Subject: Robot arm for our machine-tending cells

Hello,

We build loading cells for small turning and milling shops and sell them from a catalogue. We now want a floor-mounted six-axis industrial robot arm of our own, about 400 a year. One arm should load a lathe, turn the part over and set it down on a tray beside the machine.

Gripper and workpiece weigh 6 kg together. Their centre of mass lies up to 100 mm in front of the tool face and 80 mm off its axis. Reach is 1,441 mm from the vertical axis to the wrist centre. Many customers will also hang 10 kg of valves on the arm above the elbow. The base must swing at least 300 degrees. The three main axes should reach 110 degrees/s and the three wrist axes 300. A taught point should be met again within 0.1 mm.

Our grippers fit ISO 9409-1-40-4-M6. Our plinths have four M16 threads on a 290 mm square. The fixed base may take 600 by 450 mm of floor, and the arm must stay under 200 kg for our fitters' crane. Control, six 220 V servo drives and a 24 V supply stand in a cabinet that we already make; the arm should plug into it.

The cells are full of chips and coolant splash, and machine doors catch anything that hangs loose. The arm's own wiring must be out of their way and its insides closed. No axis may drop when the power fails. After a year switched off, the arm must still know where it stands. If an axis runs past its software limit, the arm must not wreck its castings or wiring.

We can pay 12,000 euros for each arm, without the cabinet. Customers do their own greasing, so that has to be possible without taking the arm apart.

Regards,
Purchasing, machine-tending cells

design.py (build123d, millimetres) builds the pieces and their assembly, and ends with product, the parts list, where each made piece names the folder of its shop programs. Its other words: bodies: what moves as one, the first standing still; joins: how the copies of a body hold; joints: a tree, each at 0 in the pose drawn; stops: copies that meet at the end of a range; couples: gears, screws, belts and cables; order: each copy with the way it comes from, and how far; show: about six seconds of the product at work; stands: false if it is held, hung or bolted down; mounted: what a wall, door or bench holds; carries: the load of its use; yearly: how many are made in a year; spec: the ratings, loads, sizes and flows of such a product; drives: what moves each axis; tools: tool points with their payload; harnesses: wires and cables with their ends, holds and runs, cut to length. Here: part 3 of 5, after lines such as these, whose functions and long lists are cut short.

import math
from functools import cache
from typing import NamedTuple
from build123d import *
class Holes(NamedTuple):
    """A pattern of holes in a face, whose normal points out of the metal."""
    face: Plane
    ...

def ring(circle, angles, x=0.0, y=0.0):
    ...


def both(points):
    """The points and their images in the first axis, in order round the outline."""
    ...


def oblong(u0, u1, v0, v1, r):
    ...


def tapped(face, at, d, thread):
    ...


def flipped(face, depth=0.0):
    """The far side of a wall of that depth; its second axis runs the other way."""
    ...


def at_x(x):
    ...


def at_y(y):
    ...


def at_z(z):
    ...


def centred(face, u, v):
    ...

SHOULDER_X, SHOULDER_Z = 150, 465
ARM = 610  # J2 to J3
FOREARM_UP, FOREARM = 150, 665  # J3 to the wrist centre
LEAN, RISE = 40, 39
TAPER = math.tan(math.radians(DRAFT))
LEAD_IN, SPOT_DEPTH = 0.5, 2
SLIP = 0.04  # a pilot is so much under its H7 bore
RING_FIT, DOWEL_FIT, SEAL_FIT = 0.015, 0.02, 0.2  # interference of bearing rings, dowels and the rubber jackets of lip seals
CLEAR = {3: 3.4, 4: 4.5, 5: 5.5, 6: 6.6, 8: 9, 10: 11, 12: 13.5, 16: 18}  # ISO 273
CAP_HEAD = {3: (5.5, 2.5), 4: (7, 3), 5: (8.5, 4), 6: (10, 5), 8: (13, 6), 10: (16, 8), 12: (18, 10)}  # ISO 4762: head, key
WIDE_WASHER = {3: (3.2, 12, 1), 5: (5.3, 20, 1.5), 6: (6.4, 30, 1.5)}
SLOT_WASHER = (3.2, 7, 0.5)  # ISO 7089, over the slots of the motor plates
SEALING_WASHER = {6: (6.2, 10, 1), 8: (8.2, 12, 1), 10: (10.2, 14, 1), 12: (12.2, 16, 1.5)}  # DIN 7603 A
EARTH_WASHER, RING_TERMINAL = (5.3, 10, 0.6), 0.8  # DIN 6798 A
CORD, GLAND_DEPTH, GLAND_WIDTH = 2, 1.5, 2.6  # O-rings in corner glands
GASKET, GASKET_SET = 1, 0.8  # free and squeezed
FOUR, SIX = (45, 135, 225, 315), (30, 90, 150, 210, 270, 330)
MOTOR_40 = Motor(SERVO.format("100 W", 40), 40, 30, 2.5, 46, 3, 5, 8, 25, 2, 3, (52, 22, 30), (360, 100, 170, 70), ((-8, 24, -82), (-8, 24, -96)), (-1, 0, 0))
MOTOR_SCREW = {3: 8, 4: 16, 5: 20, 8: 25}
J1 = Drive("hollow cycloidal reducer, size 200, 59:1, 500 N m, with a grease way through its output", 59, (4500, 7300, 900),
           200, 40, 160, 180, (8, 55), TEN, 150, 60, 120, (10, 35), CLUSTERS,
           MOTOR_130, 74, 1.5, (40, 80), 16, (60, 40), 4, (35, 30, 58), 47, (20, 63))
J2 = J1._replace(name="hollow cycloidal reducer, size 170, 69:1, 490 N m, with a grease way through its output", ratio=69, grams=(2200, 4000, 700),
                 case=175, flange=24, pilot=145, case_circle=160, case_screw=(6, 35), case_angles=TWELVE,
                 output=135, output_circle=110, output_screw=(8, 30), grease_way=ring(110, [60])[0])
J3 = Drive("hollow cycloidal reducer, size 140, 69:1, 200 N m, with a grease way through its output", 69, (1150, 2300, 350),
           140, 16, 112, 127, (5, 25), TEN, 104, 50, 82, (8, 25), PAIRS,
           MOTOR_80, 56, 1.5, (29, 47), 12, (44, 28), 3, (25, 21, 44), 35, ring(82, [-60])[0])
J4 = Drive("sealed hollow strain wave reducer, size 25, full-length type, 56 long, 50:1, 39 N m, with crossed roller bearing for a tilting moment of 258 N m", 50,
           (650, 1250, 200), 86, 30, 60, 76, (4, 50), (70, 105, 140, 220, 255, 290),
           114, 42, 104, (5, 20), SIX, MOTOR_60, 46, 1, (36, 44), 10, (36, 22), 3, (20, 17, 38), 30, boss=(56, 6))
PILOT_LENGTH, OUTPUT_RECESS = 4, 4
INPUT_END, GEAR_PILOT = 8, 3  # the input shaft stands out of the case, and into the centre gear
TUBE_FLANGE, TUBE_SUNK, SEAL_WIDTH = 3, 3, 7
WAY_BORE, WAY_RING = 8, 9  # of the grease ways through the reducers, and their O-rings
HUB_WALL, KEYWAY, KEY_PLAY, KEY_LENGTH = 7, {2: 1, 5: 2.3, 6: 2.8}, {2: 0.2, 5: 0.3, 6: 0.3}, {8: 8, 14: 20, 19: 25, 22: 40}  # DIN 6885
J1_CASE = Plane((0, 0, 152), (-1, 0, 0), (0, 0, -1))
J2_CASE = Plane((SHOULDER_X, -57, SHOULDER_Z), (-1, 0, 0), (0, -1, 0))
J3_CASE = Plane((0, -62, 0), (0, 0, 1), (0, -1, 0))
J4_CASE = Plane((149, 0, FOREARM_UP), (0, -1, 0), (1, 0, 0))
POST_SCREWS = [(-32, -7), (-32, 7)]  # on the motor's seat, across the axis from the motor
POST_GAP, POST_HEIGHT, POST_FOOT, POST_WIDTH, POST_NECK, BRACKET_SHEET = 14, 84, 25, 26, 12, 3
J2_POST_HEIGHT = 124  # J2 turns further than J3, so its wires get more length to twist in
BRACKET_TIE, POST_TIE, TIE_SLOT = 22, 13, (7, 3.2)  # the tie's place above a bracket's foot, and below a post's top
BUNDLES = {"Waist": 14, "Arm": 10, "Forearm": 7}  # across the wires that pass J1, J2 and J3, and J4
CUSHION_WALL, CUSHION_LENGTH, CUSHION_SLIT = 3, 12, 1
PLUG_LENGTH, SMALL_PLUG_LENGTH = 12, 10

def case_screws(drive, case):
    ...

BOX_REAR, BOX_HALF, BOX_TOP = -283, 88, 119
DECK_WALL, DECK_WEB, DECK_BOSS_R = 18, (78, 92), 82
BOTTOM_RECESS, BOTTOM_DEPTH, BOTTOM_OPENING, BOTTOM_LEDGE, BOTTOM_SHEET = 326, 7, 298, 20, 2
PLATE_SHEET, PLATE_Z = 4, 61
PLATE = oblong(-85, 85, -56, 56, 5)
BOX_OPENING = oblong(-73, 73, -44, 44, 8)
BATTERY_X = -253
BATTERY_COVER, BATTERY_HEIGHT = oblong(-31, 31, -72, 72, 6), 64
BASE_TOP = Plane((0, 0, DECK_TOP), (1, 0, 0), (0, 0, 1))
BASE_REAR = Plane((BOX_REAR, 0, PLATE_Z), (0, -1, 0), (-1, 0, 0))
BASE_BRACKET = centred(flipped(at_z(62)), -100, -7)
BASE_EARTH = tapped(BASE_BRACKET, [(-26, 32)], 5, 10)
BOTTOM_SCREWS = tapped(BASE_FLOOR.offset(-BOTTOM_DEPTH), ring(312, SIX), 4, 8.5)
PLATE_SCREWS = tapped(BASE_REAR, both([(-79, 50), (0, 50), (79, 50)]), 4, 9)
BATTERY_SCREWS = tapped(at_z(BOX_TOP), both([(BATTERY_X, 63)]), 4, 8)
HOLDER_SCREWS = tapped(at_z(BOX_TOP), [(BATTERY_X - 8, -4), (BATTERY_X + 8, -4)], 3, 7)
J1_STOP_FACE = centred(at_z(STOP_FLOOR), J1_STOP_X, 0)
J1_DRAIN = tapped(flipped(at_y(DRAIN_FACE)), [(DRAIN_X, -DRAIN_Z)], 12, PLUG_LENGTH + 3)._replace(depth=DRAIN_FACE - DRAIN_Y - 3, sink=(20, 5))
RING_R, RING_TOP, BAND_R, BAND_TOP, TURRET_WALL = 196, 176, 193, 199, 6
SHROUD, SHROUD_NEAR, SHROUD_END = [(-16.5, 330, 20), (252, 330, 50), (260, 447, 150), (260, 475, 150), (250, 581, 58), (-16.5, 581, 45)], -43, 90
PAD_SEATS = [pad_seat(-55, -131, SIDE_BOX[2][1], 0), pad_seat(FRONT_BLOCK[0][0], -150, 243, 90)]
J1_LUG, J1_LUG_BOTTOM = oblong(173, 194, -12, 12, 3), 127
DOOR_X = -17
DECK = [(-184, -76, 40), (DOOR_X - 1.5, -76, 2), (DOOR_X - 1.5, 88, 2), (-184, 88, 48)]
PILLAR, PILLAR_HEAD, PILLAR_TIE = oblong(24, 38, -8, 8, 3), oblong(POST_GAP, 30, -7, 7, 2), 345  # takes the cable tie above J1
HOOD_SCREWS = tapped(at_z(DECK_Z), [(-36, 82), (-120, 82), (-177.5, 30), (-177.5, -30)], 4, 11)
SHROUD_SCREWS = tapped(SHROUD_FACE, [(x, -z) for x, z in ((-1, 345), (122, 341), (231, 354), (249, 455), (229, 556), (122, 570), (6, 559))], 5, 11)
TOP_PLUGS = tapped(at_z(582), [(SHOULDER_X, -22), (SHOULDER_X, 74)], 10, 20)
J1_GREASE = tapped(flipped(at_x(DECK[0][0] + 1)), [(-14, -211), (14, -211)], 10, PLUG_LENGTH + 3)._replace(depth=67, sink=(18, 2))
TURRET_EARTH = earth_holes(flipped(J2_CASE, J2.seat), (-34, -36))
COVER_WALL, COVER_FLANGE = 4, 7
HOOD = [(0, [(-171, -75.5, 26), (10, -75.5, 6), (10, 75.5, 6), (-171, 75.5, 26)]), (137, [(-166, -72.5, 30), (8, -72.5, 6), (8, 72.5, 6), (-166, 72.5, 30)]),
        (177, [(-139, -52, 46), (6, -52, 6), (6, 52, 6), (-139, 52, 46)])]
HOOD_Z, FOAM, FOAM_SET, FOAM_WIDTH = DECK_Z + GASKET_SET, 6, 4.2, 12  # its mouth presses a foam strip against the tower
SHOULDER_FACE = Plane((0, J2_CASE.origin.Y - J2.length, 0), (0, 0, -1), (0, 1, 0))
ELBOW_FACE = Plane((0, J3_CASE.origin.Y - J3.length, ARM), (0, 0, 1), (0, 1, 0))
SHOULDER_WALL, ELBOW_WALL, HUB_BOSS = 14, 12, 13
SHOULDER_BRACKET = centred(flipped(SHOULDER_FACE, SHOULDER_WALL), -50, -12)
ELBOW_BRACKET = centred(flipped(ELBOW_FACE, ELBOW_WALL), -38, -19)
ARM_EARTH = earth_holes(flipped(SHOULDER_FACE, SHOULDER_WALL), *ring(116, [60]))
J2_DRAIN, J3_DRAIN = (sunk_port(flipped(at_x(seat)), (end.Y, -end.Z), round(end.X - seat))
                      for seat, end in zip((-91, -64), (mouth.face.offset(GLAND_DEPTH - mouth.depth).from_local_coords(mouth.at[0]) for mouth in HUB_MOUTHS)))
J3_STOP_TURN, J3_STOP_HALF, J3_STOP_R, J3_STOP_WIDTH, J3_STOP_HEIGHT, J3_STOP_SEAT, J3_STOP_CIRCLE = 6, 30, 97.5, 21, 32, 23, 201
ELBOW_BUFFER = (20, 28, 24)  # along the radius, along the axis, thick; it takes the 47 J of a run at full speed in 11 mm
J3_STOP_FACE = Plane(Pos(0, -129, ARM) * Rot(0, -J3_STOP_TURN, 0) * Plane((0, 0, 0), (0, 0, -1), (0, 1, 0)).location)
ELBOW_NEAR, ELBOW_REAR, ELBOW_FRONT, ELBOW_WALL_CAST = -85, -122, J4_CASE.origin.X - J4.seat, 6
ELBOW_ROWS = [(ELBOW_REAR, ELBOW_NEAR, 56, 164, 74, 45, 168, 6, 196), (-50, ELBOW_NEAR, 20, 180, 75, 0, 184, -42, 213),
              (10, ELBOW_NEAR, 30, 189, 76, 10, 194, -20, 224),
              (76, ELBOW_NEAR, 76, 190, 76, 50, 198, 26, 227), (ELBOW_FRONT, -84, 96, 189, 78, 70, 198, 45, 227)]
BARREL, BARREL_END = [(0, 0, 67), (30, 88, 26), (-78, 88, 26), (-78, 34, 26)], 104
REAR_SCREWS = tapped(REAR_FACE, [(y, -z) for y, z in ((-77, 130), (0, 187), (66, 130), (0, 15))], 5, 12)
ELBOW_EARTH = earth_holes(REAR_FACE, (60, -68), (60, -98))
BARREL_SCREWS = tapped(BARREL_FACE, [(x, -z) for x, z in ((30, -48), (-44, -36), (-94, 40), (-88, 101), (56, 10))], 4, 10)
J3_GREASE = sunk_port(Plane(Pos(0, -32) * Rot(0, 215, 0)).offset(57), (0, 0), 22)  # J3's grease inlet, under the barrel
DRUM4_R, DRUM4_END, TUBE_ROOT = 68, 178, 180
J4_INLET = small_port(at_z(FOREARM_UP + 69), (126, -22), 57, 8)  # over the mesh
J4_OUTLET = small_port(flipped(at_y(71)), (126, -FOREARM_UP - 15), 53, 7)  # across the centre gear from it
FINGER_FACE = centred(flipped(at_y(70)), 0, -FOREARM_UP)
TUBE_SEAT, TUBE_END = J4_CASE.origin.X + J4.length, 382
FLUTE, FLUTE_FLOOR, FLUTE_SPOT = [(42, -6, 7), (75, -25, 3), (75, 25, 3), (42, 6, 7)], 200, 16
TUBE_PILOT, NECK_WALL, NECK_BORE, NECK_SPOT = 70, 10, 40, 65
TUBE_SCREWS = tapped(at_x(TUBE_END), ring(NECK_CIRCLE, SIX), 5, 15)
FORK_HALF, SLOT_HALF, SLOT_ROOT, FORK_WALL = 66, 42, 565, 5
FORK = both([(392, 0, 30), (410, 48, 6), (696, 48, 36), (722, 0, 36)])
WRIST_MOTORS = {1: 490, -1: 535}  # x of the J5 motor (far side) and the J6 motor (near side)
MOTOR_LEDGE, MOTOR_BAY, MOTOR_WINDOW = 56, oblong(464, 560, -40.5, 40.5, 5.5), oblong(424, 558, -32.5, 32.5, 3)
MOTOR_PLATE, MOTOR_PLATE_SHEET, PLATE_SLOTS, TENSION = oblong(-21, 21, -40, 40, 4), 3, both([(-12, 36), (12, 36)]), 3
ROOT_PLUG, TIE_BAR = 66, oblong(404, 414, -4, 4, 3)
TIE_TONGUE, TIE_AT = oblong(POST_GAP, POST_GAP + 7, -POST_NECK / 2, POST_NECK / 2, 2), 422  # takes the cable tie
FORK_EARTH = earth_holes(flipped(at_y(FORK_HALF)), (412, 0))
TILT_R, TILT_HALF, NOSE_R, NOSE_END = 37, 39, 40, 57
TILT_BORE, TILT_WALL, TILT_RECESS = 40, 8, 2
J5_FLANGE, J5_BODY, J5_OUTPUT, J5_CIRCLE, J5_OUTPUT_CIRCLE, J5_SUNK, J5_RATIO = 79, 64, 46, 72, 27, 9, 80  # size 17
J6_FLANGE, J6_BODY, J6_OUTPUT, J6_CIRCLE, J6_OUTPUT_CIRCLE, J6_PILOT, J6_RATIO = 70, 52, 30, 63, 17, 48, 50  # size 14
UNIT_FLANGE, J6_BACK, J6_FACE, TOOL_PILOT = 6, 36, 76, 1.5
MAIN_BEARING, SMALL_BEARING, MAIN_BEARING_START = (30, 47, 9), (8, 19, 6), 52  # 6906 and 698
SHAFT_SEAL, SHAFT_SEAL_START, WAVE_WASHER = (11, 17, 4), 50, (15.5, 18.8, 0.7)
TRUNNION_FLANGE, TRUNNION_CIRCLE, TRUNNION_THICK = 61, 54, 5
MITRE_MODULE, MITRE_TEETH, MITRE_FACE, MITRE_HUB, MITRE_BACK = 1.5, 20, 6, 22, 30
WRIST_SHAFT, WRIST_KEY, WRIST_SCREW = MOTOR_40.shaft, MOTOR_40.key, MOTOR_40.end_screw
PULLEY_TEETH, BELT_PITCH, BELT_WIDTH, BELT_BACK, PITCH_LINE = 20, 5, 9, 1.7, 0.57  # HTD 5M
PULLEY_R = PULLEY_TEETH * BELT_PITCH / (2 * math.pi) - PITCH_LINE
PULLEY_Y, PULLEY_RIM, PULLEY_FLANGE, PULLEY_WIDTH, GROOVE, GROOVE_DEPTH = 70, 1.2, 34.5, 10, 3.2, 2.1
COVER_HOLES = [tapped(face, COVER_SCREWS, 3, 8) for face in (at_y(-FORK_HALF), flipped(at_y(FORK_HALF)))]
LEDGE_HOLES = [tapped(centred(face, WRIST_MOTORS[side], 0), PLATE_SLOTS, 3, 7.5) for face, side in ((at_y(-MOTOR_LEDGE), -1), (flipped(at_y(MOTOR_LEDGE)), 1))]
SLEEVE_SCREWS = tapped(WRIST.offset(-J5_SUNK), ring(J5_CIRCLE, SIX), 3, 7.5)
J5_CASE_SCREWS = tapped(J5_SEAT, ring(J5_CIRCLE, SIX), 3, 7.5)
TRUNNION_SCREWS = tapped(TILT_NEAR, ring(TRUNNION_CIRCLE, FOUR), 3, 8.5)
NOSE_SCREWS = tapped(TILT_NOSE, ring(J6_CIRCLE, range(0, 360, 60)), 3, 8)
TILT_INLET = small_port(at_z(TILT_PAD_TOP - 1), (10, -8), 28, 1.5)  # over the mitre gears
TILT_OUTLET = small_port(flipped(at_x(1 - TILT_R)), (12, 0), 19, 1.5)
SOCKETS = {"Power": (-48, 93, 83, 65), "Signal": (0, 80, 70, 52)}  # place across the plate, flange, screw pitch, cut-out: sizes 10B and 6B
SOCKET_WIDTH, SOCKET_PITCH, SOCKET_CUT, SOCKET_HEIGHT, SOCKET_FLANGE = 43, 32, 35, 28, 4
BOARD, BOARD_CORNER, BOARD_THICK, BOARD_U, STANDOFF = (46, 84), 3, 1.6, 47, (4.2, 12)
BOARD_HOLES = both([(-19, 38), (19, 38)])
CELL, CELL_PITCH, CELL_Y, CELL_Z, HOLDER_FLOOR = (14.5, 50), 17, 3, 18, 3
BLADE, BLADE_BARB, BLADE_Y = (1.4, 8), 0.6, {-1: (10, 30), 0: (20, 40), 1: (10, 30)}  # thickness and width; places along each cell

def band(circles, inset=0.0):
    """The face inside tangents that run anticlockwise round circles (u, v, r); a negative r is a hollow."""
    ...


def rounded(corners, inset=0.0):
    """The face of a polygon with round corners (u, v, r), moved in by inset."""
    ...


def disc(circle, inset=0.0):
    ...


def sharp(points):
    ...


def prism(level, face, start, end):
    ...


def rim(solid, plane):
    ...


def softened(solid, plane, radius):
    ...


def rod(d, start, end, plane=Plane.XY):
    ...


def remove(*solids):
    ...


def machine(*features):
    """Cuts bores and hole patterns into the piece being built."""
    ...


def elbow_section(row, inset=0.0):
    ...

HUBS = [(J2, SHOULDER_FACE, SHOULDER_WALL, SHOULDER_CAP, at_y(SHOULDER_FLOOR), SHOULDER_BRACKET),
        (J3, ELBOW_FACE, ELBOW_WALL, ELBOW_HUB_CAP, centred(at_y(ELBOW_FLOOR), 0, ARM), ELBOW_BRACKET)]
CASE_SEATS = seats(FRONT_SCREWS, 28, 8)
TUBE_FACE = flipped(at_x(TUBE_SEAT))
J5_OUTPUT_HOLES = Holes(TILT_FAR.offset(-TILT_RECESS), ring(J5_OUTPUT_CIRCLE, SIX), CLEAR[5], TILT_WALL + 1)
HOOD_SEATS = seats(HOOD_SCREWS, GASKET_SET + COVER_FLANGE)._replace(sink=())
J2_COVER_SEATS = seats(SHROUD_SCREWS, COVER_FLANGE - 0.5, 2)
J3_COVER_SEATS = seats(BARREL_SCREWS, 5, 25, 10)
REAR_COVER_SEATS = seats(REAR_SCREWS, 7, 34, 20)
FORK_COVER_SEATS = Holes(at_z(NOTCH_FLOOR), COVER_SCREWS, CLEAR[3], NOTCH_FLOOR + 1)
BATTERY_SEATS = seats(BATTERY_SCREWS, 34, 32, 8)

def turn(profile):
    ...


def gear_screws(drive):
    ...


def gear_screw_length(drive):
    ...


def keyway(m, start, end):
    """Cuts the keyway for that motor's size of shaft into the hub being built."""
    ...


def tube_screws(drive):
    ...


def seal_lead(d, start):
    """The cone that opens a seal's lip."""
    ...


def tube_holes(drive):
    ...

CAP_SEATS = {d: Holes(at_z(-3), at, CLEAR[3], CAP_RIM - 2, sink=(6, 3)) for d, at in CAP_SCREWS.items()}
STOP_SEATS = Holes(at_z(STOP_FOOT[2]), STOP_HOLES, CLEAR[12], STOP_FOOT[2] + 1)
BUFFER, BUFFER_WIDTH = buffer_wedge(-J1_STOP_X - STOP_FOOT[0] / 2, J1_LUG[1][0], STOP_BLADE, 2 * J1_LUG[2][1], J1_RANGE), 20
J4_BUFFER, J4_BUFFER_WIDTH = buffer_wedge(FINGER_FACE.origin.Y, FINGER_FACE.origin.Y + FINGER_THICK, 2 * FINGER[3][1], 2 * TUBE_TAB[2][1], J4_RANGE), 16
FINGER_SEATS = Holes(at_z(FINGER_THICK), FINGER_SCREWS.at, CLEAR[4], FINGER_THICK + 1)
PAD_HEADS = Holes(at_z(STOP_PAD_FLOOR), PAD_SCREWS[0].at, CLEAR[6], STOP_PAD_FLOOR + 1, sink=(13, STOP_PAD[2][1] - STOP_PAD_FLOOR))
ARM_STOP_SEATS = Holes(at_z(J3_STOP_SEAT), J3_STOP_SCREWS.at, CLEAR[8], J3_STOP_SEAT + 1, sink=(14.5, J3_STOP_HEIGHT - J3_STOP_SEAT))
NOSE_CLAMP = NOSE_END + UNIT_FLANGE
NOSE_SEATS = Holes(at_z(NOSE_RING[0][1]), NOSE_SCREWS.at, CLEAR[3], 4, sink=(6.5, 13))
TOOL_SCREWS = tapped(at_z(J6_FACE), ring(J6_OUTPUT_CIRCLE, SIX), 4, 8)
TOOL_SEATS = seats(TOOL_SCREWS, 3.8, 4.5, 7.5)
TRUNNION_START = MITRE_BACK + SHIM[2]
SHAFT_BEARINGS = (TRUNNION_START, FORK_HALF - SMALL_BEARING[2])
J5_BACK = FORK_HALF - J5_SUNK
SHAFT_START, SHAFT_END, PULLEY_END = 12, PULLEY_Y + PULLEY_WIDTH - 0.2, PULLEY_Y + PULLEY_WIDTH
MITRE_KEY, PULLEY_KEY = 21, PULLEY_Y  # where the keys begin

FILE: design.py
MITRE_THREAD, PULLEY_THREAD = (tapped(face, [(0, 0)], WRIST_SCREW, 8) for face in (flipped(at_z(SHAFT_START)), at_z(SHAFT_END)))


def cross_shaft_profile():
    """The lip seal runs on the collar between the bearings."""
    r, first, second = WRIST_SHAFT / 2, SHAFT_BEARINGS[0] + SMALL_BEARING[2], SHAFT_BEARINGS[1]
    return [(0, SHAFT_START), (r - LEAD_IN, SHAFT_START), (r, SHAFT_START + LEAD_IN), (r, first), *seal_lead(SHAFT_SEAL[0], first), (SHAFT_SEAL[0] / 2, second),
            (r, second), (r, SHAFT_END - LEAD_IN), (r - LEAD_IN, SHAFT_END), (0, SHAFT_END)]


def key_shift(start):
    """From the key's place on a wrist motor's shaft to another."""
    return Pos(0, 0, start - key_span(MOTOR_40)[0])


def make_cross_shaft():
    with BuildPart() as p:
        turn(cross_shaft_profile())
        remove(*(key_shift(start) * shaft_key(MOTOR_40) for start in (MITRE_KEY, PULLEY_KEY)))
        machine(MITRE_THREAD, PULLEY_THREAD)
    return p.part


SPACER, MOTOR_SPACER = ([(4.1, start), (5.5, start), (5.5, end), (4.1, end)]
                        for start, end in ((FORK_HALF, PULLEY_Y - PULLEY_RIM), (MOTOR_40.spigot_length + 1, PULLEY_Y - MOTOR_LEDGE)))


def make_spacer():
    with BuildPart() as p:
        turn(SPACER)
    return p.part


def make_motor_spacer():
    with BuildPart() as p:
        turn(MOTOR_SPACER)
    return p.part


PULLEY_PROFILE = [(WRIST_SHAFT / 2 + 0.3, -PULLEY_RIM), (PULLEY_FLANGE / 2, -PULLEY_RIM), (PULLEY_FLANGE / 2, 0),
                  (PULLEY_R, 0), (PULLEY_R, PULLEY_WIDTH), (WRIST_SHAFT / 2 + 0.3, PULLEY_WIDTH),
                  (WRIST_SHAFT / 2, PULLEY_WIDTH - 0.3), (WRIST_SHAFT / 2, 0.3 - PULLEY_RIM)]
PULLEY_GROOVE = [(PULLEY_R - GROOVE_DEPTH + GROOVE / 2, 0, GROOVE / 2), (PULLEY_R + 4, 0, GROOVE / 2 + 0.4)]


def make_pulley():
    with BuildPart() as p:
        turn(PULLEY_PROFILE)
        extrude([Rot(0, 0, 360 * k / PULLEY_TEETH) * band(PULLEY_GROOVE) for k in range(PULLEY_TEETH)], PULLEY_WIDTH, dir=(0, 0, 1), mode=Mode.SUBTRACT)
        keyway(MOTOR_40, -PULLEY_RIM, PULLEY_WIDTH)
    return p.part


# ---------------------------------------------------------------- sheet pieces
def pierced(face, *holes):
    """The face less round holes (d, points) and other faces."""
    tools = [t for h in holes for t in ([h] if isinstance(h, Face) else [disc((u, v, h[0] / 2)) for u, v in h[1]])]
    return face.cut(*tools).face()


def sheet(face, thick):
    with BuildPart() as p:
        extrude(face, thick, dir=(0, 0, 1))
    return p.part


SOCKET_SCREWS = Holes(at_z(PLATE_SHEET), [(u + du, dv) for u, _, pitch, _ in SOCKETS.values()
                                          for du, dv in both([(-SOCKET_PITCH / 2, pitch / 2), (SOCKET_PITCH / 2, pitch / 2)])], 4, PLATE_SHEET, PLATE_SHEET)
STANDOFFS = [(BOARD_U + u, v) for u, v in BOARD_HOLES]


def connector_plate_flat():
    windows = [rounded(oblong(u - SOCKET_CUT / 2, u + SOCKET_CUT / 2, -cut / 2, cut / 2, 2)) for u, _, _, cut in SOCKETS.values()]
    return pierced(rounded(PLATE), (CLEAR[4], PLATE_SCREWS.at), *windows)


def make_connector_plate():
    with BuildPart() as p:
        extrude(connector_plate_flat(), PLATE_SHEET, dir=(0, 0, 1))
        machine(SOCKET_SCREWS, Holes(at_z(PLATE_SHEET), STANDOFFS, STANDOFF[0], PLATE_SHEET))
    return p.part


def make_bottom_plate():
    return sheet(pierced(disc((0, 0, BOTTOM_RECESS / 2 - 1)), (CLEAR[4], BOTTOM_SCREWS.at)), BOTTOM_SHEET)


MOTOR_PLATE_THREADS = Holes(at_z(MOTOR_PLATE_SHEET), ring(MOTOR_40.circle, FOUR), 3, MOTOR_PLATE_SHEET, MOTOR_PLATE_SHEET)


def motor_plate_flat():
    slots = [band([(u - TENSION / 2, v, CLEAR[3] / 2), (u + TENSION / 2, v, CLEAR[3] / 2)]) for u, v in PLATE_SLOTS]
    return pierced(rounded(MOTOR_PLATE), (MOTOR_40.spigot + 0.3, [(0, 0)]), *slots)


def make_motor_plate():
    with BuildPart() as p:
        extrude(motor_plate_flat(), MOTOR_PLATE_SHEET, dir=(0, 0, 1))
        machine(MOTOR_PLATE_THREADS)
    return p.part


def angle(leg):
    """A foot toward -x with two screws, bent up into the leg, whose face is POST_GAP from the axis."""
    t, half = BRACKET_SHEET, POST_WIDTH / 2
    bend = centred(at_y(0), -POST_GAP - 2 * t, 2 * t)
    with BuildPart() as p:
        extrude(pierced(rounded(oblong(-POST_GAP - POST_FOOT, 0, -half, half, 4)), (CLEAR[4], POST_SCREWS)).split(at_x(bend.origin.X), Keep.BOTTOM),
                t, dir=(0, 0, 1))
        add(rod(4 * t, -half, half, bend).cut(rod(2 * t, -half, half, bend)).split(at_x(bend.origin.X)).split(at_z(2 * t), Keep.BOTTOM))
        extrude((at_x(-POST_GAP) * leg).split(at_z(2 * t)), t, dir=(-1, 0, 0))
    return p.part


def post_leg(height):
    """The tie lies in the waist below the head."""
    w, n = POST_WIDTH / 2, POST_NECK / 2
    side = [(w, 0, 1), (w, 20, 8), (n, height - 20, 8), (n, height - 6, 1), (n + 3, height - 6, 1.5), (n + 3, height, 3)]
    return rounded([*side, *((-u, v, r) for u, v, r in reversed(side))])


def bracket_leg():
    """The tie passes through the slot, round the cushion and over the top."""
    (wide, high), under = TIE_SLOT, BRACKET_TIE - POST_NECK / 2
    return pierced(rounded(oblong(-POST_WIDTH / 2, POST_WIDTH / 2, -5, under + POST_NECK, 4)), rounded(oblong(-wide / 2, wide / 2, under - high, under, 1)))


def make_cable_post():
    return angle(post_leg(POST_HEIGHT))


def make_j2_cable_post():
    return angle(post_leg(J2_POST_HEIGHT))


def make_cable_bracket():
    return angle(bracket_leg())


def cushion(bundle):
    """A slit rubber saddle that the cable tie draws shut round the wires; it keeps them POST_GAP off the metal."""
    r = bundle / 2 + CUSHION_WALL
    outline = band([(0, 0, r), *both([(1 - POST_GAP, POST_NECK / 2 - 1, 1)])])
    return sheet(pierced(outline, (bundle, [(0, 0)]), sharp(both([(r + 1, CUSHION_SLIT / 2), (0, CUSHION_SLIT / 2)]))), CUSHION_LENGTH)


def make_waist_cushion():
    return cushion(BUNDLES["Waist"])


def make_arm_cushion():
    return cushion(BUNDLES["Arm"])


def make_forearm_cushion():
    return cushion(BUNDLES["Forearm"])


def gasket(outside, inside, screws):
    lands = [disc((u, v, CLEAR[screws.d] / 2 + 3.6)) for u, v in screws.at]
    return sheet(pierced(outside, inside.cut(*lands).face(), (CLEAR[screws.d], screws.at)), GASKET)


def mirrored(outline):
    return [(u, -v, r) for u, v, r in reversed(outline)]


def make_plate_gasket():
    return gasket(rounded(PLATE), rounded(BOX_OPENING), PLATE_SCREWS)


def make_j1_gasket():
    return gasket(rounded(DECK).split(at_x(DOOR_X - FOAM), Keep.BOTTOM), rounded(HOOD[0][1], COVER_WALL + 1), HOOD_SCREWS)


def make_hood_seal():
    side = [(outline[2][1], height + GASKET_SET if height else -2 * FOAM_WIDTH, 4) for height, outline in HOOD]
    arch = [*side, *((-u, v, r) for u, v, r in reversed(side))]
    return sheet(pierced(rounded(arch), rounded(arch, FOAM_WIDTH)).split(at_y(0), Keep.BOTTOM), FOAM)


def make_j2_gasket():
    inset = SHROUD_END * TAPER
    return gasket(rounded(mirrored(SHROUD), inset), rounded(mirrored(SHROUD), inset + TURRET_WALL), SHROUD_SCREWS)


def make_j3_gasket():
    inset = BARREL_END * TAPER
    return gasket(band(mirrored(BARREL), inset), band(mirrored(BARREL), inset + ELBOW_WALL_CAST), BARREL_SCREWS)


def make_rear_gasket():
    return gasket(*(Rot(180, 0, 0) * elbow_section(ELBOW_ROWS[0], inset) for inset in (0, ELBOW_WALL_CAST)), REAR_SCREWS)


def make_fork_gasket():
    return gasket(rounded(FORK), rounded(FORK, 7), COVER_HOLES[0])


def make_battery_gasket():
    return gasket(*(Pos(BATTERY_X, 0) * rounded(BATTERY_COVER, inset) for inset in (0.5, COVER_WALL + 0.5)), BATTERY_SCREWS)


def make_bottom_gasket():
    return sheet(pierced(disc((0, 0, BOTTOM_RECESS / 2 - 1)), (BOTTOM_OPENING, [(0, 0)]), (CLEAR[4], BOTTOM_SCREWS.at)), GASKET)


def make_battery_board():
    return sheet(pierced(rounded(oblong(-BOARD[0] / 2, BOARD[0] / 2, -BOARD[1] / 2, BOARD[1] / 2, BOARD_CORNER)), (3.2, BOARD_HOLES)), BOARD_THICK)


def make_cell_tray():
    """Three cells lie on two saddles. Each snaps in between blades of its own, which stand staggered so that all have room to bend."""
    r, (thick, wide) = CELL[0] / 2, BLADE
    half, top = CELL_PITCH + r + thick, CELL_Z + 5.5
    blade = sharp([(r, 0), (r + thick, 0), (r + thick, top), (r + 0.4, top), (r - BLADE_BARB, CELL_Z + 3.2), (r, CELL_Z + 1.6)])
    with BuildPart() as p:
        with Locations((0, CELL_Y + 1, 0), (0, CELL_Y + CELL[1] - 1, 0)):
            Box(2 * half - 4, 6, CELL_Z - 4, align=(Align.CENTER, Align.CENTER, Align.MIN))
        remove(*(rod(CELL[0], 0.7 - CELL_Y, -0.7 - CELL_Y - CELL[1], centred(at_y(0), k * CELL_PITCH, CELL_Z)) for k in BLADE_Y))
        with Locations(*((k * CELL_PITCH, CELL_Y + y) for k, places in BLADE_Y.items() for y in places)), PolarLocations(0, 2):
            add(prism(at_y, blade, -wide / 2, wide / 2))
        extrude(rounded(oblong(-half, half, -9, CELL_Y + CELL[1] + 2, 2)), HOLDER_FLOOR)
        machine(Holes(at_z(HOLDER_FLOOR), [(x - BATTERY_X, y) for x, y in HOLDER_SCREWS.at], CLEAR[3], HOLDER_FLOOR))
    return p.part


# ---------------------------------------------------------------- bought parts
def socket_key(across, top, depth):
    remove(prism(at_z, sharp(ring(across / math.cos(math.pi / 6), SIX)), top - depth, top))


def shank(d, length):
    tip = min(0.12 * d, 0.6)
    return [(0, -length), (d / 2 - tip, -length), (d / 2, tip - length), (d / 2, 0)]


@cache
def cap_screw(d, length):
    head, key = CAP_HEAD[d]
    with BuildPart() as p:
        turn([*shank(d, length), (head / 2, 0), (head / 2, 0.9 * d), (head / 2 - 0.09 * d, d), (0, d)])
        socket_key(key, d, 0.55 * d)
    return p.part


@cache
def button_screw(d, length):
    with BuildPart() as p:
        turn([*shank(d, length), (0.95 * d, 0), (0.95 * d, 0.08 * d), (0.86 * d, 0.22 * d), (0.39 * d, 0.55 * d), (0, 0.55 * d)])
        socket_key(0.63 * d, 0.55 * d, 0.33 * d)
    return p.part


def sleeve(bore, outside, length):
    with BuildPart() as p:
        turn([(bore / 2, 0), (outside / 2, 0), (outside / 2, length), (bore / 2, length)])
    return p.part


def dowel(d, length):
    with BuildPart() as p:
        Cylinder(d / 2, length, align=(Align.CENTER, Align.CENTER, Align.MIN))
        chamfer(p.edges().filter_by(GeomType.CIRCLE), 0.1 * d)
    return p.part


def o_ring(bore):
    with BuildPart() as p:
        Torus((bore + CORD) / 2, CORD / 2)
    return p.part


def seal_size(drive):
    return drive.tube[0], drive.seal, SEAL_WIDTH


def lip_seal(shaft, bore, wide):
    """DIN 3760 A; the grease is on its +z side."""
    r, outside, k = shaft / 2, (bore + SEAL_FIT) / 2, wide / SEAL_WIDTH
    with BuildPart() as p:
        turn([(r + 0.6 * k, 0), (outside, 0), (outside, wide), (outside - 1.3 * k, wide), (outside - 1.3 * k, 1.8 * k),
              (r + 2 * k, 1.8 * k), (r + 1.8 * k, 6 * k), (r + 0.4 * k, 6 * k), (r - 0.2 * k, 5 * k), (r + 0.6 * k, 2.5 * k)])
    return p.part


def bearing_ring(size, outer):
    bore, outside, wide = size
    race, ball, seat = (bore + 0.32 * (outside - bore) + 0.1 * outer) / 2, (outside - bore) / 5, (outside if outer else bore) / 2
    with BuildPart() as p:
        turn([(seat, 0), (race, 0), (race, wide / 4), (race + ball, wide / 2), (race, 3 * wide / 4), (race, wide), (seat, wide)])
        chamfer(p.edges().filter_by(GeomType.CIRCLE).group_by(SortBy.RADIUS)[-outer], 0.3)
    return p.part


def make_lifting_eye():
    """DIN 580 M10."""
    with BuildPart() as p:
        turn([*shank(10, 17), (12.5, 0), (12.5, 4), (8, 8), (0, 8)])
        with Locations((0, 0, 22.5)):
            Torus(17.5, 5, rotation=(0, 90, 0))
    return p.part


def make_root_plug():
    with BuildPart() as p:
        r = ROOT_PLUG / 2
        turn([(0, -1), (r - 2.5, -1), (r - 2.5, -9), (r - 0.5, -9), (r + 0.7, -6.2), (r + 0.2, -6.2), (r + 0.2, 0), (r + 1.5, 0), (r + 1.5, 1.5), (0, 1.5)])
    return p.part


def motor_section(m):
    """The square frame, its corners cut back for the screws."""
    half, corner = m.frame / 2, (m.circle - CAP_HEAD[m.screw][0] - 2) / math.sqrt(2) - m.frame / 2
    return sharp(both([(half, corner), (corner, half), (-corner, half), (-half, corner)]))


def key_span(m):
    return m.shaft_length - 2 - KEY_LENGTH[m.shaft], m.shaft_length - 2


def key_outline(m):
    return band([(0, z + way * m.key / 2, m.key / 2) for z, way in zip(key_span(m), (1, -1))])


def shaft_key(m):
    """DIN 6885 A."""
    with BuildPart() as p:
        extrude(at_x(m.shaft / 2 + KEYWAY[m.key] - KEY_PLAY[m.key]) * key_outline(m), m.key, dir=(-1, 0, 0))
    return p.part


def stator(m):
    half = m.frame / 2
    with BuildPart() as p:
        extrude(rounded(oblong(-half, half, -half, half, m.frame / 13)), m.flange, dir=(0, 0, -1))
        extrude(motor_section(m), m.lengths[0], dir=(0, 0, -1))
        add(rod(m.spigot - SLIP, 0, m.spigot_length))
        chamfer(rim(p.part, at_z(m.spigot_length)), 0.3)
        remove(rod(m.shaft + 3.1, -m.lengths[0], m.spigot_length), rod(0.55 * m.frame + 1, 6 - m.lengths[0], -m.flange))
        machine(Holes(Plane.XY, ring(m.circle, FOUR), CLEAR[m.screw], m.flange))
    return p.part


def end_thread(m):
    return tapped(at_z(m.shaft_length), [(0, 0)], m.end_screw, 13)


def rotor(m):
    with BuildPart() as p:
        add(rod(m.shaft + 3, 1 - m.lengths[0] - m.lengths[1], m.spigot_length + 1))
        add(rod(0.55 * m.frame, 6.2 - m.lengths[0], -m.flange - 0.2))
        turn([(0, 0), (m.shaft / 2, 0), (m.shaft / 2, m.shaft_length - LEAD_IN), (m.shaft / 2 - LEAD_IN, m.shaft_length), (0, m.shaft_length)])
        remove(shaft_key(m))
        machine(end_thread(m))
    return p.part


def brake(m):
    with BuildPart() as p:
        extrude(at_z(-m.lengths[0]) * pierced(motor_section(m), (m.shaft + 3.1, [(0, 0)])), m.lengths[1], dir=(0, 0, -1))
    return p.part


# Each motor's power plug by its frame, and the encoders' plug, with the size of their sockets. The wrist's plugs pass the J4 cable tube.
POWER_PLUGS = {130: ("Mega-Fit 2x3", (18.8, 13.4, 11)), 80: ("Mini-Fit 2x3", (14.2, 10, 9)), **dict.fromkeys((60, 40), ("Micro-Fit 2x3", (10.3, 7.3, 6)))}
ENCODER_PLUG = ("CLIK-Mate 2x3", (6.9, 7.4, 4))


def encoder(m):
    """The encoder under its cap, with the motor's two sockets."""
    top, end = -sum(m.lengths[:2]), -sum(m.lengths)
    with BuildPart() as p:
        add(softened(rod(min(0.95 * m.frame, 82), end, top), at_z(end), 4))
        face = Plane((Vector(m.sockets[0]) + Vector(m.sockets[1])) / 2, Vector(m.sockets[1]) - Vector(m.sockets[0]), m.out)
        pitch, high = (Vector(m.sockets[1]) - Vector(m.sockets[0])).length, POWER_PLUGS[m.frame][1][1] / 2 + 1.85
        add(prism(face.offset, rounded(oblong(-pitch, pitch, -high, high + 2 * (m.frame < 60), 1.5)), -16, 0))
        for u, (w, h, depth) in zip((-pitch / 2, pitch / 2), (POWER_PLUGS[m.frame][1], ENCODER_PLUG[1])):
            remove(prism(face.offset, sharp(both([(u - w / 2, h / 2), (u + w / 2, h / 2)])), -depth, 0))
    return p.part


def output_threads(drive):
    return tapped(at_z(drive.length), ring(drive.output_circle, drive.output_angles), drive.output_screw[0], 2 * drive.output_screw[0] + 3)


def input_threads(drive):
    return tapped(flipped(at_z(-INPUT_END)), gear_screws(drive).at, drive.small_screw, 10)


J4_CASE_THREADS = tapped(flipped(Plane.XY), ring(J4.case_circle, J4.case_angles), 4, 12)


def reducer_case(drive):
    with BuildPart() as p:
        pilot, case, shaft = (drive.pilot - SLIP) / 2, drive.case / 2, drive.shaft[0] / 2 + 0.05
        back = [(shaft, -PILOT_LENGTH), (pilot - LEAD_IN, -PILOT_LENGTH), (pilot, LEAD_IN - PILOT_LENGTH), (pilot, 0), (case, 0), (case, drive.flange)]
        if drive is J4:
            turn([*back, (pilot + 2, drive.flange), (pilot + 2, 2), (shaft, 2)])
            machine(J4_CASE_THREADS)
        else:
            bore, end = drive.output / 2 + 0.05, drive.length - OUTPUT_RECESS - 2
            turn([*back, (pilot, drive.flange), (pilot, end), (bore, end), (bore, end - 10), (bore + 2, end - 12),
                  (bore + 2, 8), (bore, 6), (bore, -1.2), (shaft, -1.2)])
            machine(Holes(at_z(drive.flange), ring(drive.case_circle, drive.case_angles), CLEAR[drive.case_screw[0]], drive.flange))
            # Windows let the grease from the spur stage into the cycloidal one
            machine(Holes(Plane.XY, ring(drive.shaft[0] + 3 * WAY_BORE, SIX), WAY_BORE, PILOT_LENGTH))
    return p.part


def reducer_output(drive):
    r, shaft, tube, end = (drive.output - SLIP) / 2, drive.shaft[0] / 2 + 0.05, drive.tube[0] / 2 + 0.03, drive.end
    boss = [(drive.boss[0] / 2, z) for z in (drive.length, end) if end > drive.length]
    face = [(r, drive.length - LEAD_IN), (r - LEAD_IN, drive.length), *boss, (tube + GLAND_WIDTH, end), (tube + GLAND_WIDTH, end - GLAND_DEPTH),
            (tube, end - GLAND_DEPTH), (tube, end - 10), (shaft, end - 10)]
    with BuildPart() as p:
        if drive is J4:
            inner, outer = drive.pilot / 2 + 1.9, drive.case / 2 + 0.05
            turn([(shaft, 2.2), (inner, 2.2), (inner, drive.flange + 0.2), (outer, drive.flange + 0.2), (outer, 2), (r, 2), *face])
        else:
            turn([(shaft, 2), (r - 4, 2), (r - 4, -1), (r, -1), (r, 6.1), (r + 2, 8.1), (r + 2, end - 18.1), (r, end - 16.1), *face])
        machine(output_threads(drive), tube_screws(drive))
        if drive.grease_way:
            u, v = drive.grease_way
            machine(Holes(at_z(end), [(u, -v)], WAY_BORE, end + 1))
    return p.part


def reducer_input(drive):
    with BuildPart() as p:
        r, bore = (drive.shaft[0] - SLIP) / 2, drive.shaft[1] / 2
        turn([(bore, -INPUT_END), (r - LEAD_IN, -INPUT_END), (r, LEAD_IN - INPUT_END), (r, drive.end - 10.2), (bore, drive.end - 10.2)])
        machine(input_threads(drive))
    return p.part


J5_FACE, J5_RING = TILT_HALF - TILT_RECESS, 36
J5_THREADS = tapped(flipped(at_z(J5_FACE)), J5_OUTPUT_HOLES.at, 5, 9.5)


def make_j5_case():
    with BuildPart() as p:
        body, output, shaft, back = (J5_BODY - SLIP) / 2, J5_OUTPUT / 2 + 0.05, WRIST_SHAFT / 2 + 2.05, J5_BACK + UNIT_FLANGE
        turn([(output, SLOT_HALF + 1), (body - LEAD_IN, SLOT_HALF + 1), (body, SLOT_HALF + 1.5), (body, J5_BACK), (J5_FLANGE / 2, J5_BACK), (J5_FLANGE / 2, back),
              (25, back), (23, FORK_HALF + 1.5), (shaft, FORK_HALF + 1.5), (shaft, back - 1), (output, back - 1)])
        machine(Holes(at_z(back), J5_CASE_SCREWS.at, CLEAR[3], UNIT_FLANGE))
    return p.part


def make_j5_output():
    with BuildPart() as p:
        r, end = (J5_OUTPUT - SLIP) / 2, J5_BACK + UNIT_FLANGE - 1.2
        groove = [(J5_RING / 2 + u, J5_FACE + v) for u, v in ((-0.3, 0), (-0.3, GLAND_DEPTH), (GLAND_WIDTH - 0.3, GLAND_DEPTH), (GLAND_WIDTH - 0.3, 0))]
        turn([(0, J5_FACE), *groove, (r - 0.3, J5_FACE), (r, J5_FACE + 0.3), (r, end), (r - 2, end), (r - 2, end - 9), (0, end - 9)])
        machine(J5_THREADS)
    return p.part


def make_j5_input():
    with BuildPart() as p:
        end = J5_BACK + UNIT_FLANGE - 1.2
        add([rod(J5_OUTPUT - 4.2, end - 8.8, end), rod(WRIST_SHAFT + 4, end, PULLEY_Y - PULLEY_RIM), rod(WRIST_SHAFT, end, SHAFT_END)])
        remove(key_shift(PULLEY_KEY) * shaft_key(MOTOR_40))
        machine(PULLEY_THREAD)
    return p.part


def make_j6_case():
    with BuildPart() as p:
        pilot, flange, output, shaft = (J6_PILOT - SLIP) / 2, (J6_FLANGE - SLIP) / 2, J6_OUTPUT / 2 + 0.05, WRIST_SHAFT / 2 + 1.55
        turn([(shaft, J6_BACK), (pilot - LEAD_IN, J6_BACK), (pilot, J6_BACK + LEAD_IN), (pilot, NOSE_END), (flange, NOSE_END), (flange, NOSE_CLAMP - LEAD_IN),
              (flange - LEAD_IN, NOSE_CLAMP), (J6_BODY / 2, NOSE_CLAMP), (J6_BODY / 2, J6_FACE - 2.5), (output, J6_FACE - 2.5),
              (output, J6_FACE - 6), (output + 4, J6_FACE - 6), (output + 4, J6_BACK + 10), (shaft, J6_BACK + 10)])
        machine(Holes(at_z(NOSE_CLAMP), NOSE_SCREWS.at, CLEAR[3], UNIT_FLANGE))
    return p.part


def make_j6_output():
    with BuildPart() as p:
        r, start = (J6_OUTPUT - SLIP) / 2, J6_BACK + 10.2
        turn([(0, start + 9), (r + 2, start + 9), (r + 2, start), (r + 4, start), (r + 4, J6_FACE - 6.2),
              (r, J6_FACE - 6.2), (r, J6_FACE - 0.4), (r - 0.4, J6_FACE), (0, J6_FACE)])
        machine(TOOL_SCREWS)
    return p.part


def make_j6_input():
    with BuildPart() as p:
        start = J6_BACK + 10.2
        add([rod(J6_OUTPUT + 3.8, start, start + 8.8), rod(WRIST_SHAFT + 3, TRUNNION_START, start), rod(WRIST_SHAFT, SHAFT_START, start)])
        remove(key_shift(MITRE_KEY) * shaft_key(MOTOR_40))
        machine(MITRE_THREAD)
    return p.part


MITRE_R = MITRE_MODULE * MITRE_TEETH / 2
MITRE_TOE = 1 - MITRE_FACE / (MITRE_R * math.sqrt(2))
MITRE_ROOT = tuple(MITRE_R + side * 1.25 * MITRE_MODULE * math.sqrt(0.5) for side in (-1, 1))


def make_mitre_gear():
    """The apex of its pitch cone is the origin."""
    m, pitch, small, root, lean = MITRE_MODULE, MITRE_R, MITRE_TOE, MITRE_ROOT, math.sqrt(0.5)
    flank = [(-1.4 * m, 0.93 * m), (-0.6 * m, 0.88 * m), (0, 0.73 * m), (0.5 * m, 0.54 * m), (m, 0.29 * m)]
    heel = [Vector(pitch + h * lean, w, pitch - h * lean) for h, w in both(flank)]
    with BuildPart() as p:
        turn([(WRIST_SHAFT / 2, root[1] * small), (root[0] * small, root[1] * small), root,
              (MITRE_HUB / 2, 2 * pitch - MITRE_HUB / 2 + 0.5), (MITRE_HUB / 2, MITRE_BACK), (WRIST_SHAFT / 2, MITRE_BACK)])
        tooth = Solid.make_loft([Wire.make_polygon([q * f for q in heel]) for f in (small + 0.01, 0.99)], True)
        with PolarLocations(0, MITRE_TEETH):
            add(tooth)
        keyway(MOTOR_40, 0, MITRE_BACK)
    return p.part


def belt(span):
    loop = [(0, 0, PULLEY_R), (-span, 0, PULLEY_R)]
    return sheet(pierced(band(loop, -BELT_BACK), band(loop)), BELT_WIDTH)

def bulkhead(name):
    """A heavy-duty bulkhead housing with its locking lever."""
    _, flange, pitch, cut = SOCKETS[name]
    w = SOCKET_WIDTH / 2
    with BuildPart() as p:
        extrude(rounded(oblong(-w, w, -flange / 2, flange / 2, 5)), SOCKET_FLANGE)
        extrude(rounded(oblong(1 - w, w - 1, -cut / 2 - 3, cut / 2 + 3, 4)), SOCKET_HEIGHT)
        extrude(at_z(14) * rounded(oblong(-4, w + 2, -cut / 2 - 4.5, cut / 2 + 4.5, 3)), 7)
        extrude(rounded(oblong(-SOCKET_CUT / 2 + 0.5, SOCKET_CUT / 2 - 0.5, -cut / 2 + 0.5, cut / 2 - 0.5, 2)), SOCKET_HEIGHT, mode=Mode.SUBTRACT)
        machine(Holes(at_z(SOCKET_FLANGE), both([(-SOCKET_PITCH / 2, pitch / 2), (SOCKET_PITCH / 2, pitch / 2)]), CLEAR[4], SOCKET_FLANGE))
    return p.part


INSERT_BACK = -10


def contact_insert(name):
    cut = SOCKETS[name][3]
    with BuildPart() as p:
        extrude(at_z(INSERT_BACK) * rounded(oblong(-SOCKET_CUT / 2 + 0.5, SOCKET_CUT / 2 - 0.5, -cut / 2 + 0.5, cut / 2 - 0.5, 2)), SOCKET_HEIGHT - 4 - INSERT_BACK)
        with BuildSketch(at_z(SOCKET_HEIGHT - 4)), GridLocations(4.6, 6.5, 6, 7 if name == "Power" else 4):
            Circle(1.1)
        extrude(amount=-8, mode=Mode.SUBTRACT)
    return p.part


def make_cell():
    with BuildPart() as p:
        Cylinder(CELL[0] / 2, CELL[1], align=(Align.CENTER, Align.CENTER, Align.MIN))
        fillet(p.edges().filter_by(GeomType.CIRCLE), 0.8)
    return p.part


# ---------------------------------------------------------------- where everything stands
ARM_AT = Pos(SHOULDER_X, 0, SHOULDER_Z) * Rot(0, -LEAN, 0)
ELBOW_AT = Pos((ARM_AT * Pos(0, 0, ARM)).position) * Rot(0, -RISE, 0)
FOREARM_AT = ELBOW_AT * Pos(0, 0, FOREARM_UP)
WRIST_AT = FOREARM_AT * Pos(FOREARM, 0, 0)
NEAR_AT, FAR_AT, NOSE_AT = (WRIST_AT * face.location for face in (at_y(0), flipped(at_y(0)), Plane.YZ))
HERE, OVER = Location(), Rot(180, 0, 0)
DRIVES = {1: J1, 2: J2, 3: J3, 4: J4}
CASE_AT = {1: J1_CASE.location, 2: J2_CASE.location, 3: ELBOW_AT * J3_CASE.location, 4: ELBOW_AT * J4_CASE.location}
OUTPUT_AT = {n: at * flipped(face).offset(-DRIVES[n].length).location
             for n, at, face in ((1, HERE, BASE_TOP), (2, ARM_AT, SHOULDER_FACE), (3, ARM_AT, ELBOW_FACE), (4, FOREARM_AT, TUBE_FACE))}
OUTPUT_WALL = {1: DECK_WALL, 2: SHOULDER_WALL, 3: ELBOW_WALL, 4: FLUTE_FLOOR - TUBE_SEAT}
MOTORS = {**{n: d.motor for n, d in DRIVES.items()}, 5: MOTOR_40, 6: MOTOR_40}
MOTOR_AT = {**{n: CASE_AT[n] * Pos(d.offset, 0, -d.seat) for n, d in DRIVES.items()},
            5: FAR_AT * Pos(WRIST_MOTORS[1] - FOREARM, 0, MOTOR_LEDGE), 6: NEAR_AT * Pos(WRIST_MOTORS[-1] - FOREARM, 0, MOTOR_LEDGE)}
ROTOR_AT = {**{n: MOTOR_AT[n] * Rot(0, 0, 180 + 180 / d.teeth[0]) for n, d in DRIVES.items()}, 5: MOTOR_AT[5], 6: MOTOR_AT[6]}
CROSS_AT = NEAR_AT * Rot(0, 0, 180 + 180 / MITRE_TEETH)
J5_INPUT_AT = FAR_AT * Rot(0, 0, 180)
PULLEY_AT = [*(MOTOR_AT[n] * Pos(0, 0, PULLEY_END - MOTOR_LEDGE) * OVER for n in (5, 6)), J5_INPUT_AT * Pos(0, 0, PULLEY_Y), CROSS_AT * Pos(0, 0, PULLEY_Y)]
MITRE_AT = [CROSS_AT, NOSE_AT]
# The six keyed hubs of the wrist: four pulleys, then both mitre gears
HUB_BODIES = ["J5 rotor", "J6 rotor", "J5 input", "cross shaft", "cross shaft", "J6 input"]
KEY_AT = [MOTOR_AT[5], MOTOR_AT[6], *(at * key_shift(PULLEY_KEY) for at in (J5_INPUT_AT, CROSS_AT)), *(at * key_shift(MITRE_KEY) for at in MITRE_AT)]
HUB_END_AT = [*(at * Pos(0, 0, -PULLEY_RIM) * OVER for at in PULLEY_AT[:2]), *(at * Pos(0, 0, PULLEY_WIDTH) for at in PULLEY_AT[2:]),
              *(at * Pos(0, 0, MITRE_ROOT[1] * MITRE_TOE) * OVER for at in MITRE_AT)]
POST_AT = [CASE_AT[n] * Pos(0, 0, -DRIVES[n].seat) * OVER for n in (2, 3, 4)]
BRACKET_AT = [at * face.location * Rot(0, 0, -90) for at, face in ((HERE, BASE_BRACKET), (ARM_AT, SHOULDER_BRACKET), (ARM_AT, ELBOW_BRACKET))]
ON_BRACKET = Pos(0, 0, BRACKET_TIE) * Rot(-90, 0, 0)
# The clamps at both sides of J1 to J4: cushion, what it is glued to, body, and its middle, where the wires run along z
CLAMPS = {"base": ("Waist cushion-1", "Cable bracket-1", "base", BRACKET_AT[0] * ON_BRACKET),
          "pillar": ("Waist cushion-2", "Turret-1", "turret", Pos(0, 0, PILLAR_TIE) * Rot(0, 0, 180)),
          "post2": ("Arm cushion-1", "J2 cable post-1", "turret", POST_AT[0] * Pos(0, 0, J2_POST_HEIGHT - POST_TIE)),
          "shoulder": ("Arm cushion-2", "Cable bracket-2", "lower arm", BRACKET_AT[1] * ON_BRACKET),
          "elbow": ("Arm cushion-3", "Cable bracket-3", "lower arm", BRACKET_AT[2] * ON_BRACKET),
          "post3": ("Arm cushion-4", "Cable post-1", "elbow", POST_AT[1] * Pos(0, 0, POST_HEIGHT - POST_TIE)),
          "post4": ("Forearm cushion-1", "Cable post-2", "elbow", POST_AT[2] * Pos(0, 0, POST_HEIGHT - POST_TIE)),
          "fork": ("Forearm cushion-2", "Fork housing-1", "forearm", FOREARM_AT * at_x(TIE_AT).location * Rot(0, 0, 180))}
CUSHION_AT = {size: [at * Pos(0, 0, -CUSHION_LENGTH / 2) for copy, *_, at in CLAMPS.values() if copy.startswith(size)] for size in BUNDLES}
PLATE_AT = BASE_REAR.offset(GASKET_SET).location
# The two locking levers point away from each other
SOCKET_AT = {name: PLATE_AT * Pos(size[0], 0, PLATE_SHEET) * Rot(0, 0, 180 * (name == "Power")) for name, size in SOCKETS.items()}
BOARD_AT = PLATE_AT * Pos(BOARD_U, 0, PLATE_SHEET - STANDOFF[1]) * Rot(0, 180, 0)
TRAY_AT = Pos(BATTERY_X, 0, BOX_TOP)
CELL_AT = [TRAY_AT * Pos(k * CELL_PITCH, CELL_Y, CELL_Z) * Rot(-90, 0, 0) for k in (-1, 0, 1)]
FORK_SIDE_AT = [FOREARM_AT * holes.face.location for holes in COVER_HOLES]
FORK_COVER_AT = [at * Pos(0, 0, GASKET_SET) for at in FORK_SIDE_AT]
STOP_AT = [J1_STOP_FACE.location, ARM_AT * J3_STOP_FACE.location]
FINGER_AT = ELBOW_AT * FINGER_FACE.location
PAD_AT = [seat.location for seat in PAD_SEATS]
BUFFER_AT = [Pos(0, 0, J1_LUG_BOTTOM + 1 + BUFFER_WIDTH / 2) * Rot(0, 0, 180) * side for side in (OVER, HERE)]
ELBOW_BUFFER_AT = [STOP_AT[1] * Rot(0, 0, side * J3_STOP_HALF) * Pos(J3_STOP_R, -side * ELBOW_BUFFER[2], J3_STOP_HEIGHT - ELBOW_BUFFER[1] / 2) * Rot(-side * 90, 0, 0)
                   for side in (-1, 1)]
J4_BUFFER_AT = [FOREARM_AT * at_x(TUBE_ROOT + J4_BUFFER_WIDTH / 2).location * side for side in (OVER, HERE)]


def spots(at, holes, height=0.0):
    return [at * holes.face.location * Pos(u, v, height) for u, v in holes.at]


HOUSING = {1: "turret", 2: "turret", 3: "elbow", 4: "elbow", 5: "forearm", 6: "forearm"}  # the body that carries each motor
DRIVEN = {1: "base", 2: "lower arm", 3: "lower arm", 4: "forearm"}  # the body on each hollow reducer's output
CAP, BUTTON = "ISO4762", "ISO7380"
POST_HOLES = Holes(at_z(BRACKET_SHEET), POST_SCREWS, CLEAR[4], BRACKET_SHEET)
# Name: body, place, holes
PLUGS = {"Top plug": ("turret", HERE, TOP_PLUGS), "J1 grease plug": ("turret", HERE, J1_GREASE), "J1 drain plug": ("base", HERE, J1_DRAIN),
         "J2 drain plug": ("lower arm", ARM_AT, J2_DRAIN), "J3 grease plug": ("elbow", ELBOW_AT, J3_GREASE), "J3 drain plug": ("lower arm", ARM_AT, J3_DRAIN),
         "J4 inlet plug": ("elbow", ELBOW_AT, J4_INLET), "J4 outlet plug": ("elbow", ELBOW_AT, J4_OUTLET),
         "Wrist inlet plug": ("tilt", WRIST_AT, TILT_INLET), "Wrist outlet plug": ("tilt", WRIST_AT, TILT_OUTLET)}
EARTHS = {"Earth screw": ("base", HERE, BASE_EARTH), "Turret earth screw": ("turret", HERE, TURRET_EARTH), "Arm earth screw": ("lower arm", ARM_AT, ARM_EARTH),
          "Elbow earth screw": ("elbow", ELBOW_AT, ELBOW_EARTH), "Fork earth screw": ("forearm", FOREARM_AT, FORK_EARTH)}
# Cap screws are grade 12.9. All but the plugs and earth screws go in with thread locker
# Name: standard, diameter, length, body, places
SCREWS = {
    "Bottom plate screw": (BUTTON, 4, 10, "base", spots(HERE, BOTTOM_SCREWS, GASKET_SET + BOTTOM_SHEET)),
    "Connector plate screw": (BUTTON, 4, 12, "base", spots(HERE, PLATE_SCREWS, GASKET_SET + PLATE_SHEET)),
    "Socket screw": (CAP, 4, 8, "base", spots(PLATE_AT, SOCKET_SCREWS, SOCKET_FLANGE)),
    "Board screw": (BUTTON, 3, 8, "base", [BOARD_AT * Pos(u, v, BOARD_THICK) for u, v in BOARD_HOLES]),
    "Tray screw": (BUTTON, 3, 8, "base", spots(HERE, HOLDER_SCREWS, HOLDER_FLOOR)),
    "Battery cover screw": (CAP, 4, 40, "base", spots(HERE, BATTERY_SEATS)),
    **{name: (BUTTON, 5, 8, body, spots(at, h, RING_TERMINAL + EARTH_WASHER[2])) for name, (body, at, h) in EARTHS.items()},
    "Hub cap screw": (CAP, 3, 8, "lower arm", [at for *_, cap, outer, _ in HUBS for at in spots(ARM_AT * outer.location, CAP_SEATS[cap])]),
    "J1 stop screw": (CAP, 12, 35, "base", spots(STOP_AT[0], STOP_SEATS)),
    "J2 stop screw": (BUTTON, 6, 20, "turret", [place for at in PAD_AT for place in spots(at, PAD_HEADS)]),
    "J3 stop screw": (CAP, 8, 35, "lower arm", spots(STOP_AT[1], ARM_STOP_SEATS)),
    "J4 stop screw": (CAP, 4, 16, "elbow", spots(FINGER_AT, FINGER_SEATS)),
    "Base bracket screw": (CAP, 4, 10, "base", spots(BRACKET_AT[0], POST_HOLES)),
    "Arm bracket screw": (CAP, 4, 10, "lower arm", [*spots(BRACKET_AT[1], POST_HOLES), *spots(BRACKET_AT[2], POST_HOLES)]),
    **{f"J{n} post screw": (CAP, 4, 10, HOUSING[n], spots(at, POST_HOLES)) for n, at in zip((2, 3, 4), POST_AT)},
    "Hood screw": (CAP, 4, 16, "turret", spots(HERE, HOOD_SEATS)),
    "J2 cover screw": (CAP, 5, 16, "turret", spots(HERE, J2_COVER_SEATS)),
    **{name: (CAP, h.d, PLUG_LENGTH if h.d > 6 else SMALL_PLUG_LENGTH, body, spots(at, h, SEALING_WASHER[h.d][2])) for name, (body, at, h) in PLUGS.items()},
    "J3 cover screw": (CAP, 4, 12, "elbow", spots(ELBOW_AT, J3_COVER_SEATS)),
    "Rear cover screw": (CAP, 5, 16, "elbow", spots(ELBOW_AT, REAR_COVER_SEATS)),
    "Gear case screw": (CAP, 6, 40, "elbow", spots(ELBOW_AT, CASE_SEATS)),
    **{f"J{n} case screw": (CAP, *d.case_screw, HOUSING[n], spots(CASE_AT[n], case_screws(d, Plane.XY), d.flange)) for n, d in DRIVES.items() if d is not J4},
    "J4 case screw": (CAP, *J4.case_screw, "elbow", spots(CASE_AT[4], J4_CASE_THREADS, J4.seat - 6)),
    **{f"J{n} output screw": (CAP, *d.output_screw, DRIVEN[n], spots(OUTPUT_AT[n], output_threads(d), OUTPUT_WALL[n])) for n, d in DRIVES.items()},
    **{f"J{n} tube screw": (CAP, d.small_screw, 8, DRIVEN[n], spots(OUTPUT_AT[n], tube_holes(d))) for n, d in DRIVES.items()},
    **{f"J{n} gear screw": (CAP, d.small_screw, gear_screw_length(d), f"J{n} input", spots(CASE_AT[n], gear_screws(d))) for n, d in DRIVES.items()},
    **{f"J{n} shaft screw": (CAP, d.motor.end_screw, 12, f"J{n} rotor", spots(ROTOR_AT[n], end_thread(d.motor), 0.5 + WIDE_WASHER[d.motor.end_screw][2]))
       for n, d in DRIVES.items()},
    **{f"J{n} motor screw": (CAP, m.screw, MOTOR_SCREW[m.screw], HOUSING[n], [MOTOR_AT[n] * Pos(u, v, -m.flange) * OVER for u, v in ring(m.circle, FOUR)])
       for n, m in MOTORS.items()},
    "Neck screw": (CAP, 5, 20, "forearm", spots(FOREARM_AT, TUBE_SCREWS, NECK_WALL)),
    "J5 plate screw": (CAP, 3, 10, "forearm", spots(FOREARM_AT, LEDGE_HOLES[1], MOTOR_PLATE_SHEET + SLOT_WASHER[2])),
    "J6 plate screw": (CAP, 3, 10, "forearm", spots(FOREARM_AT, LEDGE_HOLES[0], MOTOR_PLATE_SHEET + SLOT_WASHER[2])),
    "J5 case screw": (CAP, 3, 12, "forearm", spots(FOREARM_AT, J5_CASE_SCREWS, UNIT_FLANGE)),
    "J5 output screw": (CAP, 5, 16, "tilt", spots(FAR_AT, J5_THREADS, TILT_WALL)),
    "Trunnion screw": (CAP, 3, 12, "tilt", spots(WRIST_AT, TRUNNION_SCREWS, TRUNNION_THICK)),
    "Sleeve screw": (CAP, 3, 12, "forearm", spots(FOREARM_AT, SLEEVE_SCREWS, UNIT_FLANGE)),
    "Nose screw": (CAP, 3, 16, "tilt", spots(NOSE_AT, NOSE_SEATS)),
    "Flange screw": (CAP, 4, 10, "flange", spots(NOSE_AT, TOOL_SEATS)),
    "Near cover screw": (CAP, 3, 10, "forearm", spots(FORK_COVER_AT[0], FORK_COVER_SEATS)),
    "Far cover screw": (CAP, 3, 10, "forearm", spots(FORK_COVER_AT[1], FORK_COVER_SEATS)),
    "Wrist shaft screw": (CAP, WRIST_SCREW, 8, None, [at * Pos(0, 0, WIDE_WASHER[WRIST_SCREW][2]) for at in HUB_END_AT]),
}
IN_SLOTS = ("J5 plate screw", "J6 plate screw")
WASHERS = {**{name: SEALING_WASHER[h.d] for name, (_, _, h) in PLUGS.items()}, **dict.fromkeys(EARTHS, EARTH_WASHER), **dict.fromkeys(IN_SLOTS, SLOT_WASHER)}


def washers(name):
    return each([at * Pos(0, 0, -WASHERS[name][2]) for at in SCREWS[name][4]], sleeve(*WASHERS[name]))


def screws(name):
    standard, d, length, _, places = SCREWS[name]
    screw = {CAP: cap_screw, BUTTON: button_screw}[standard](d, length)
    return [at * screw for at in places]


def each(places, piece):
    return [at * piece for at in places]


def main_axes(places, offset=HERE):
    """J1 and J2 share their motor, gears, tube and seals."""
    return [places[n] * offset for n in (1, 2)]
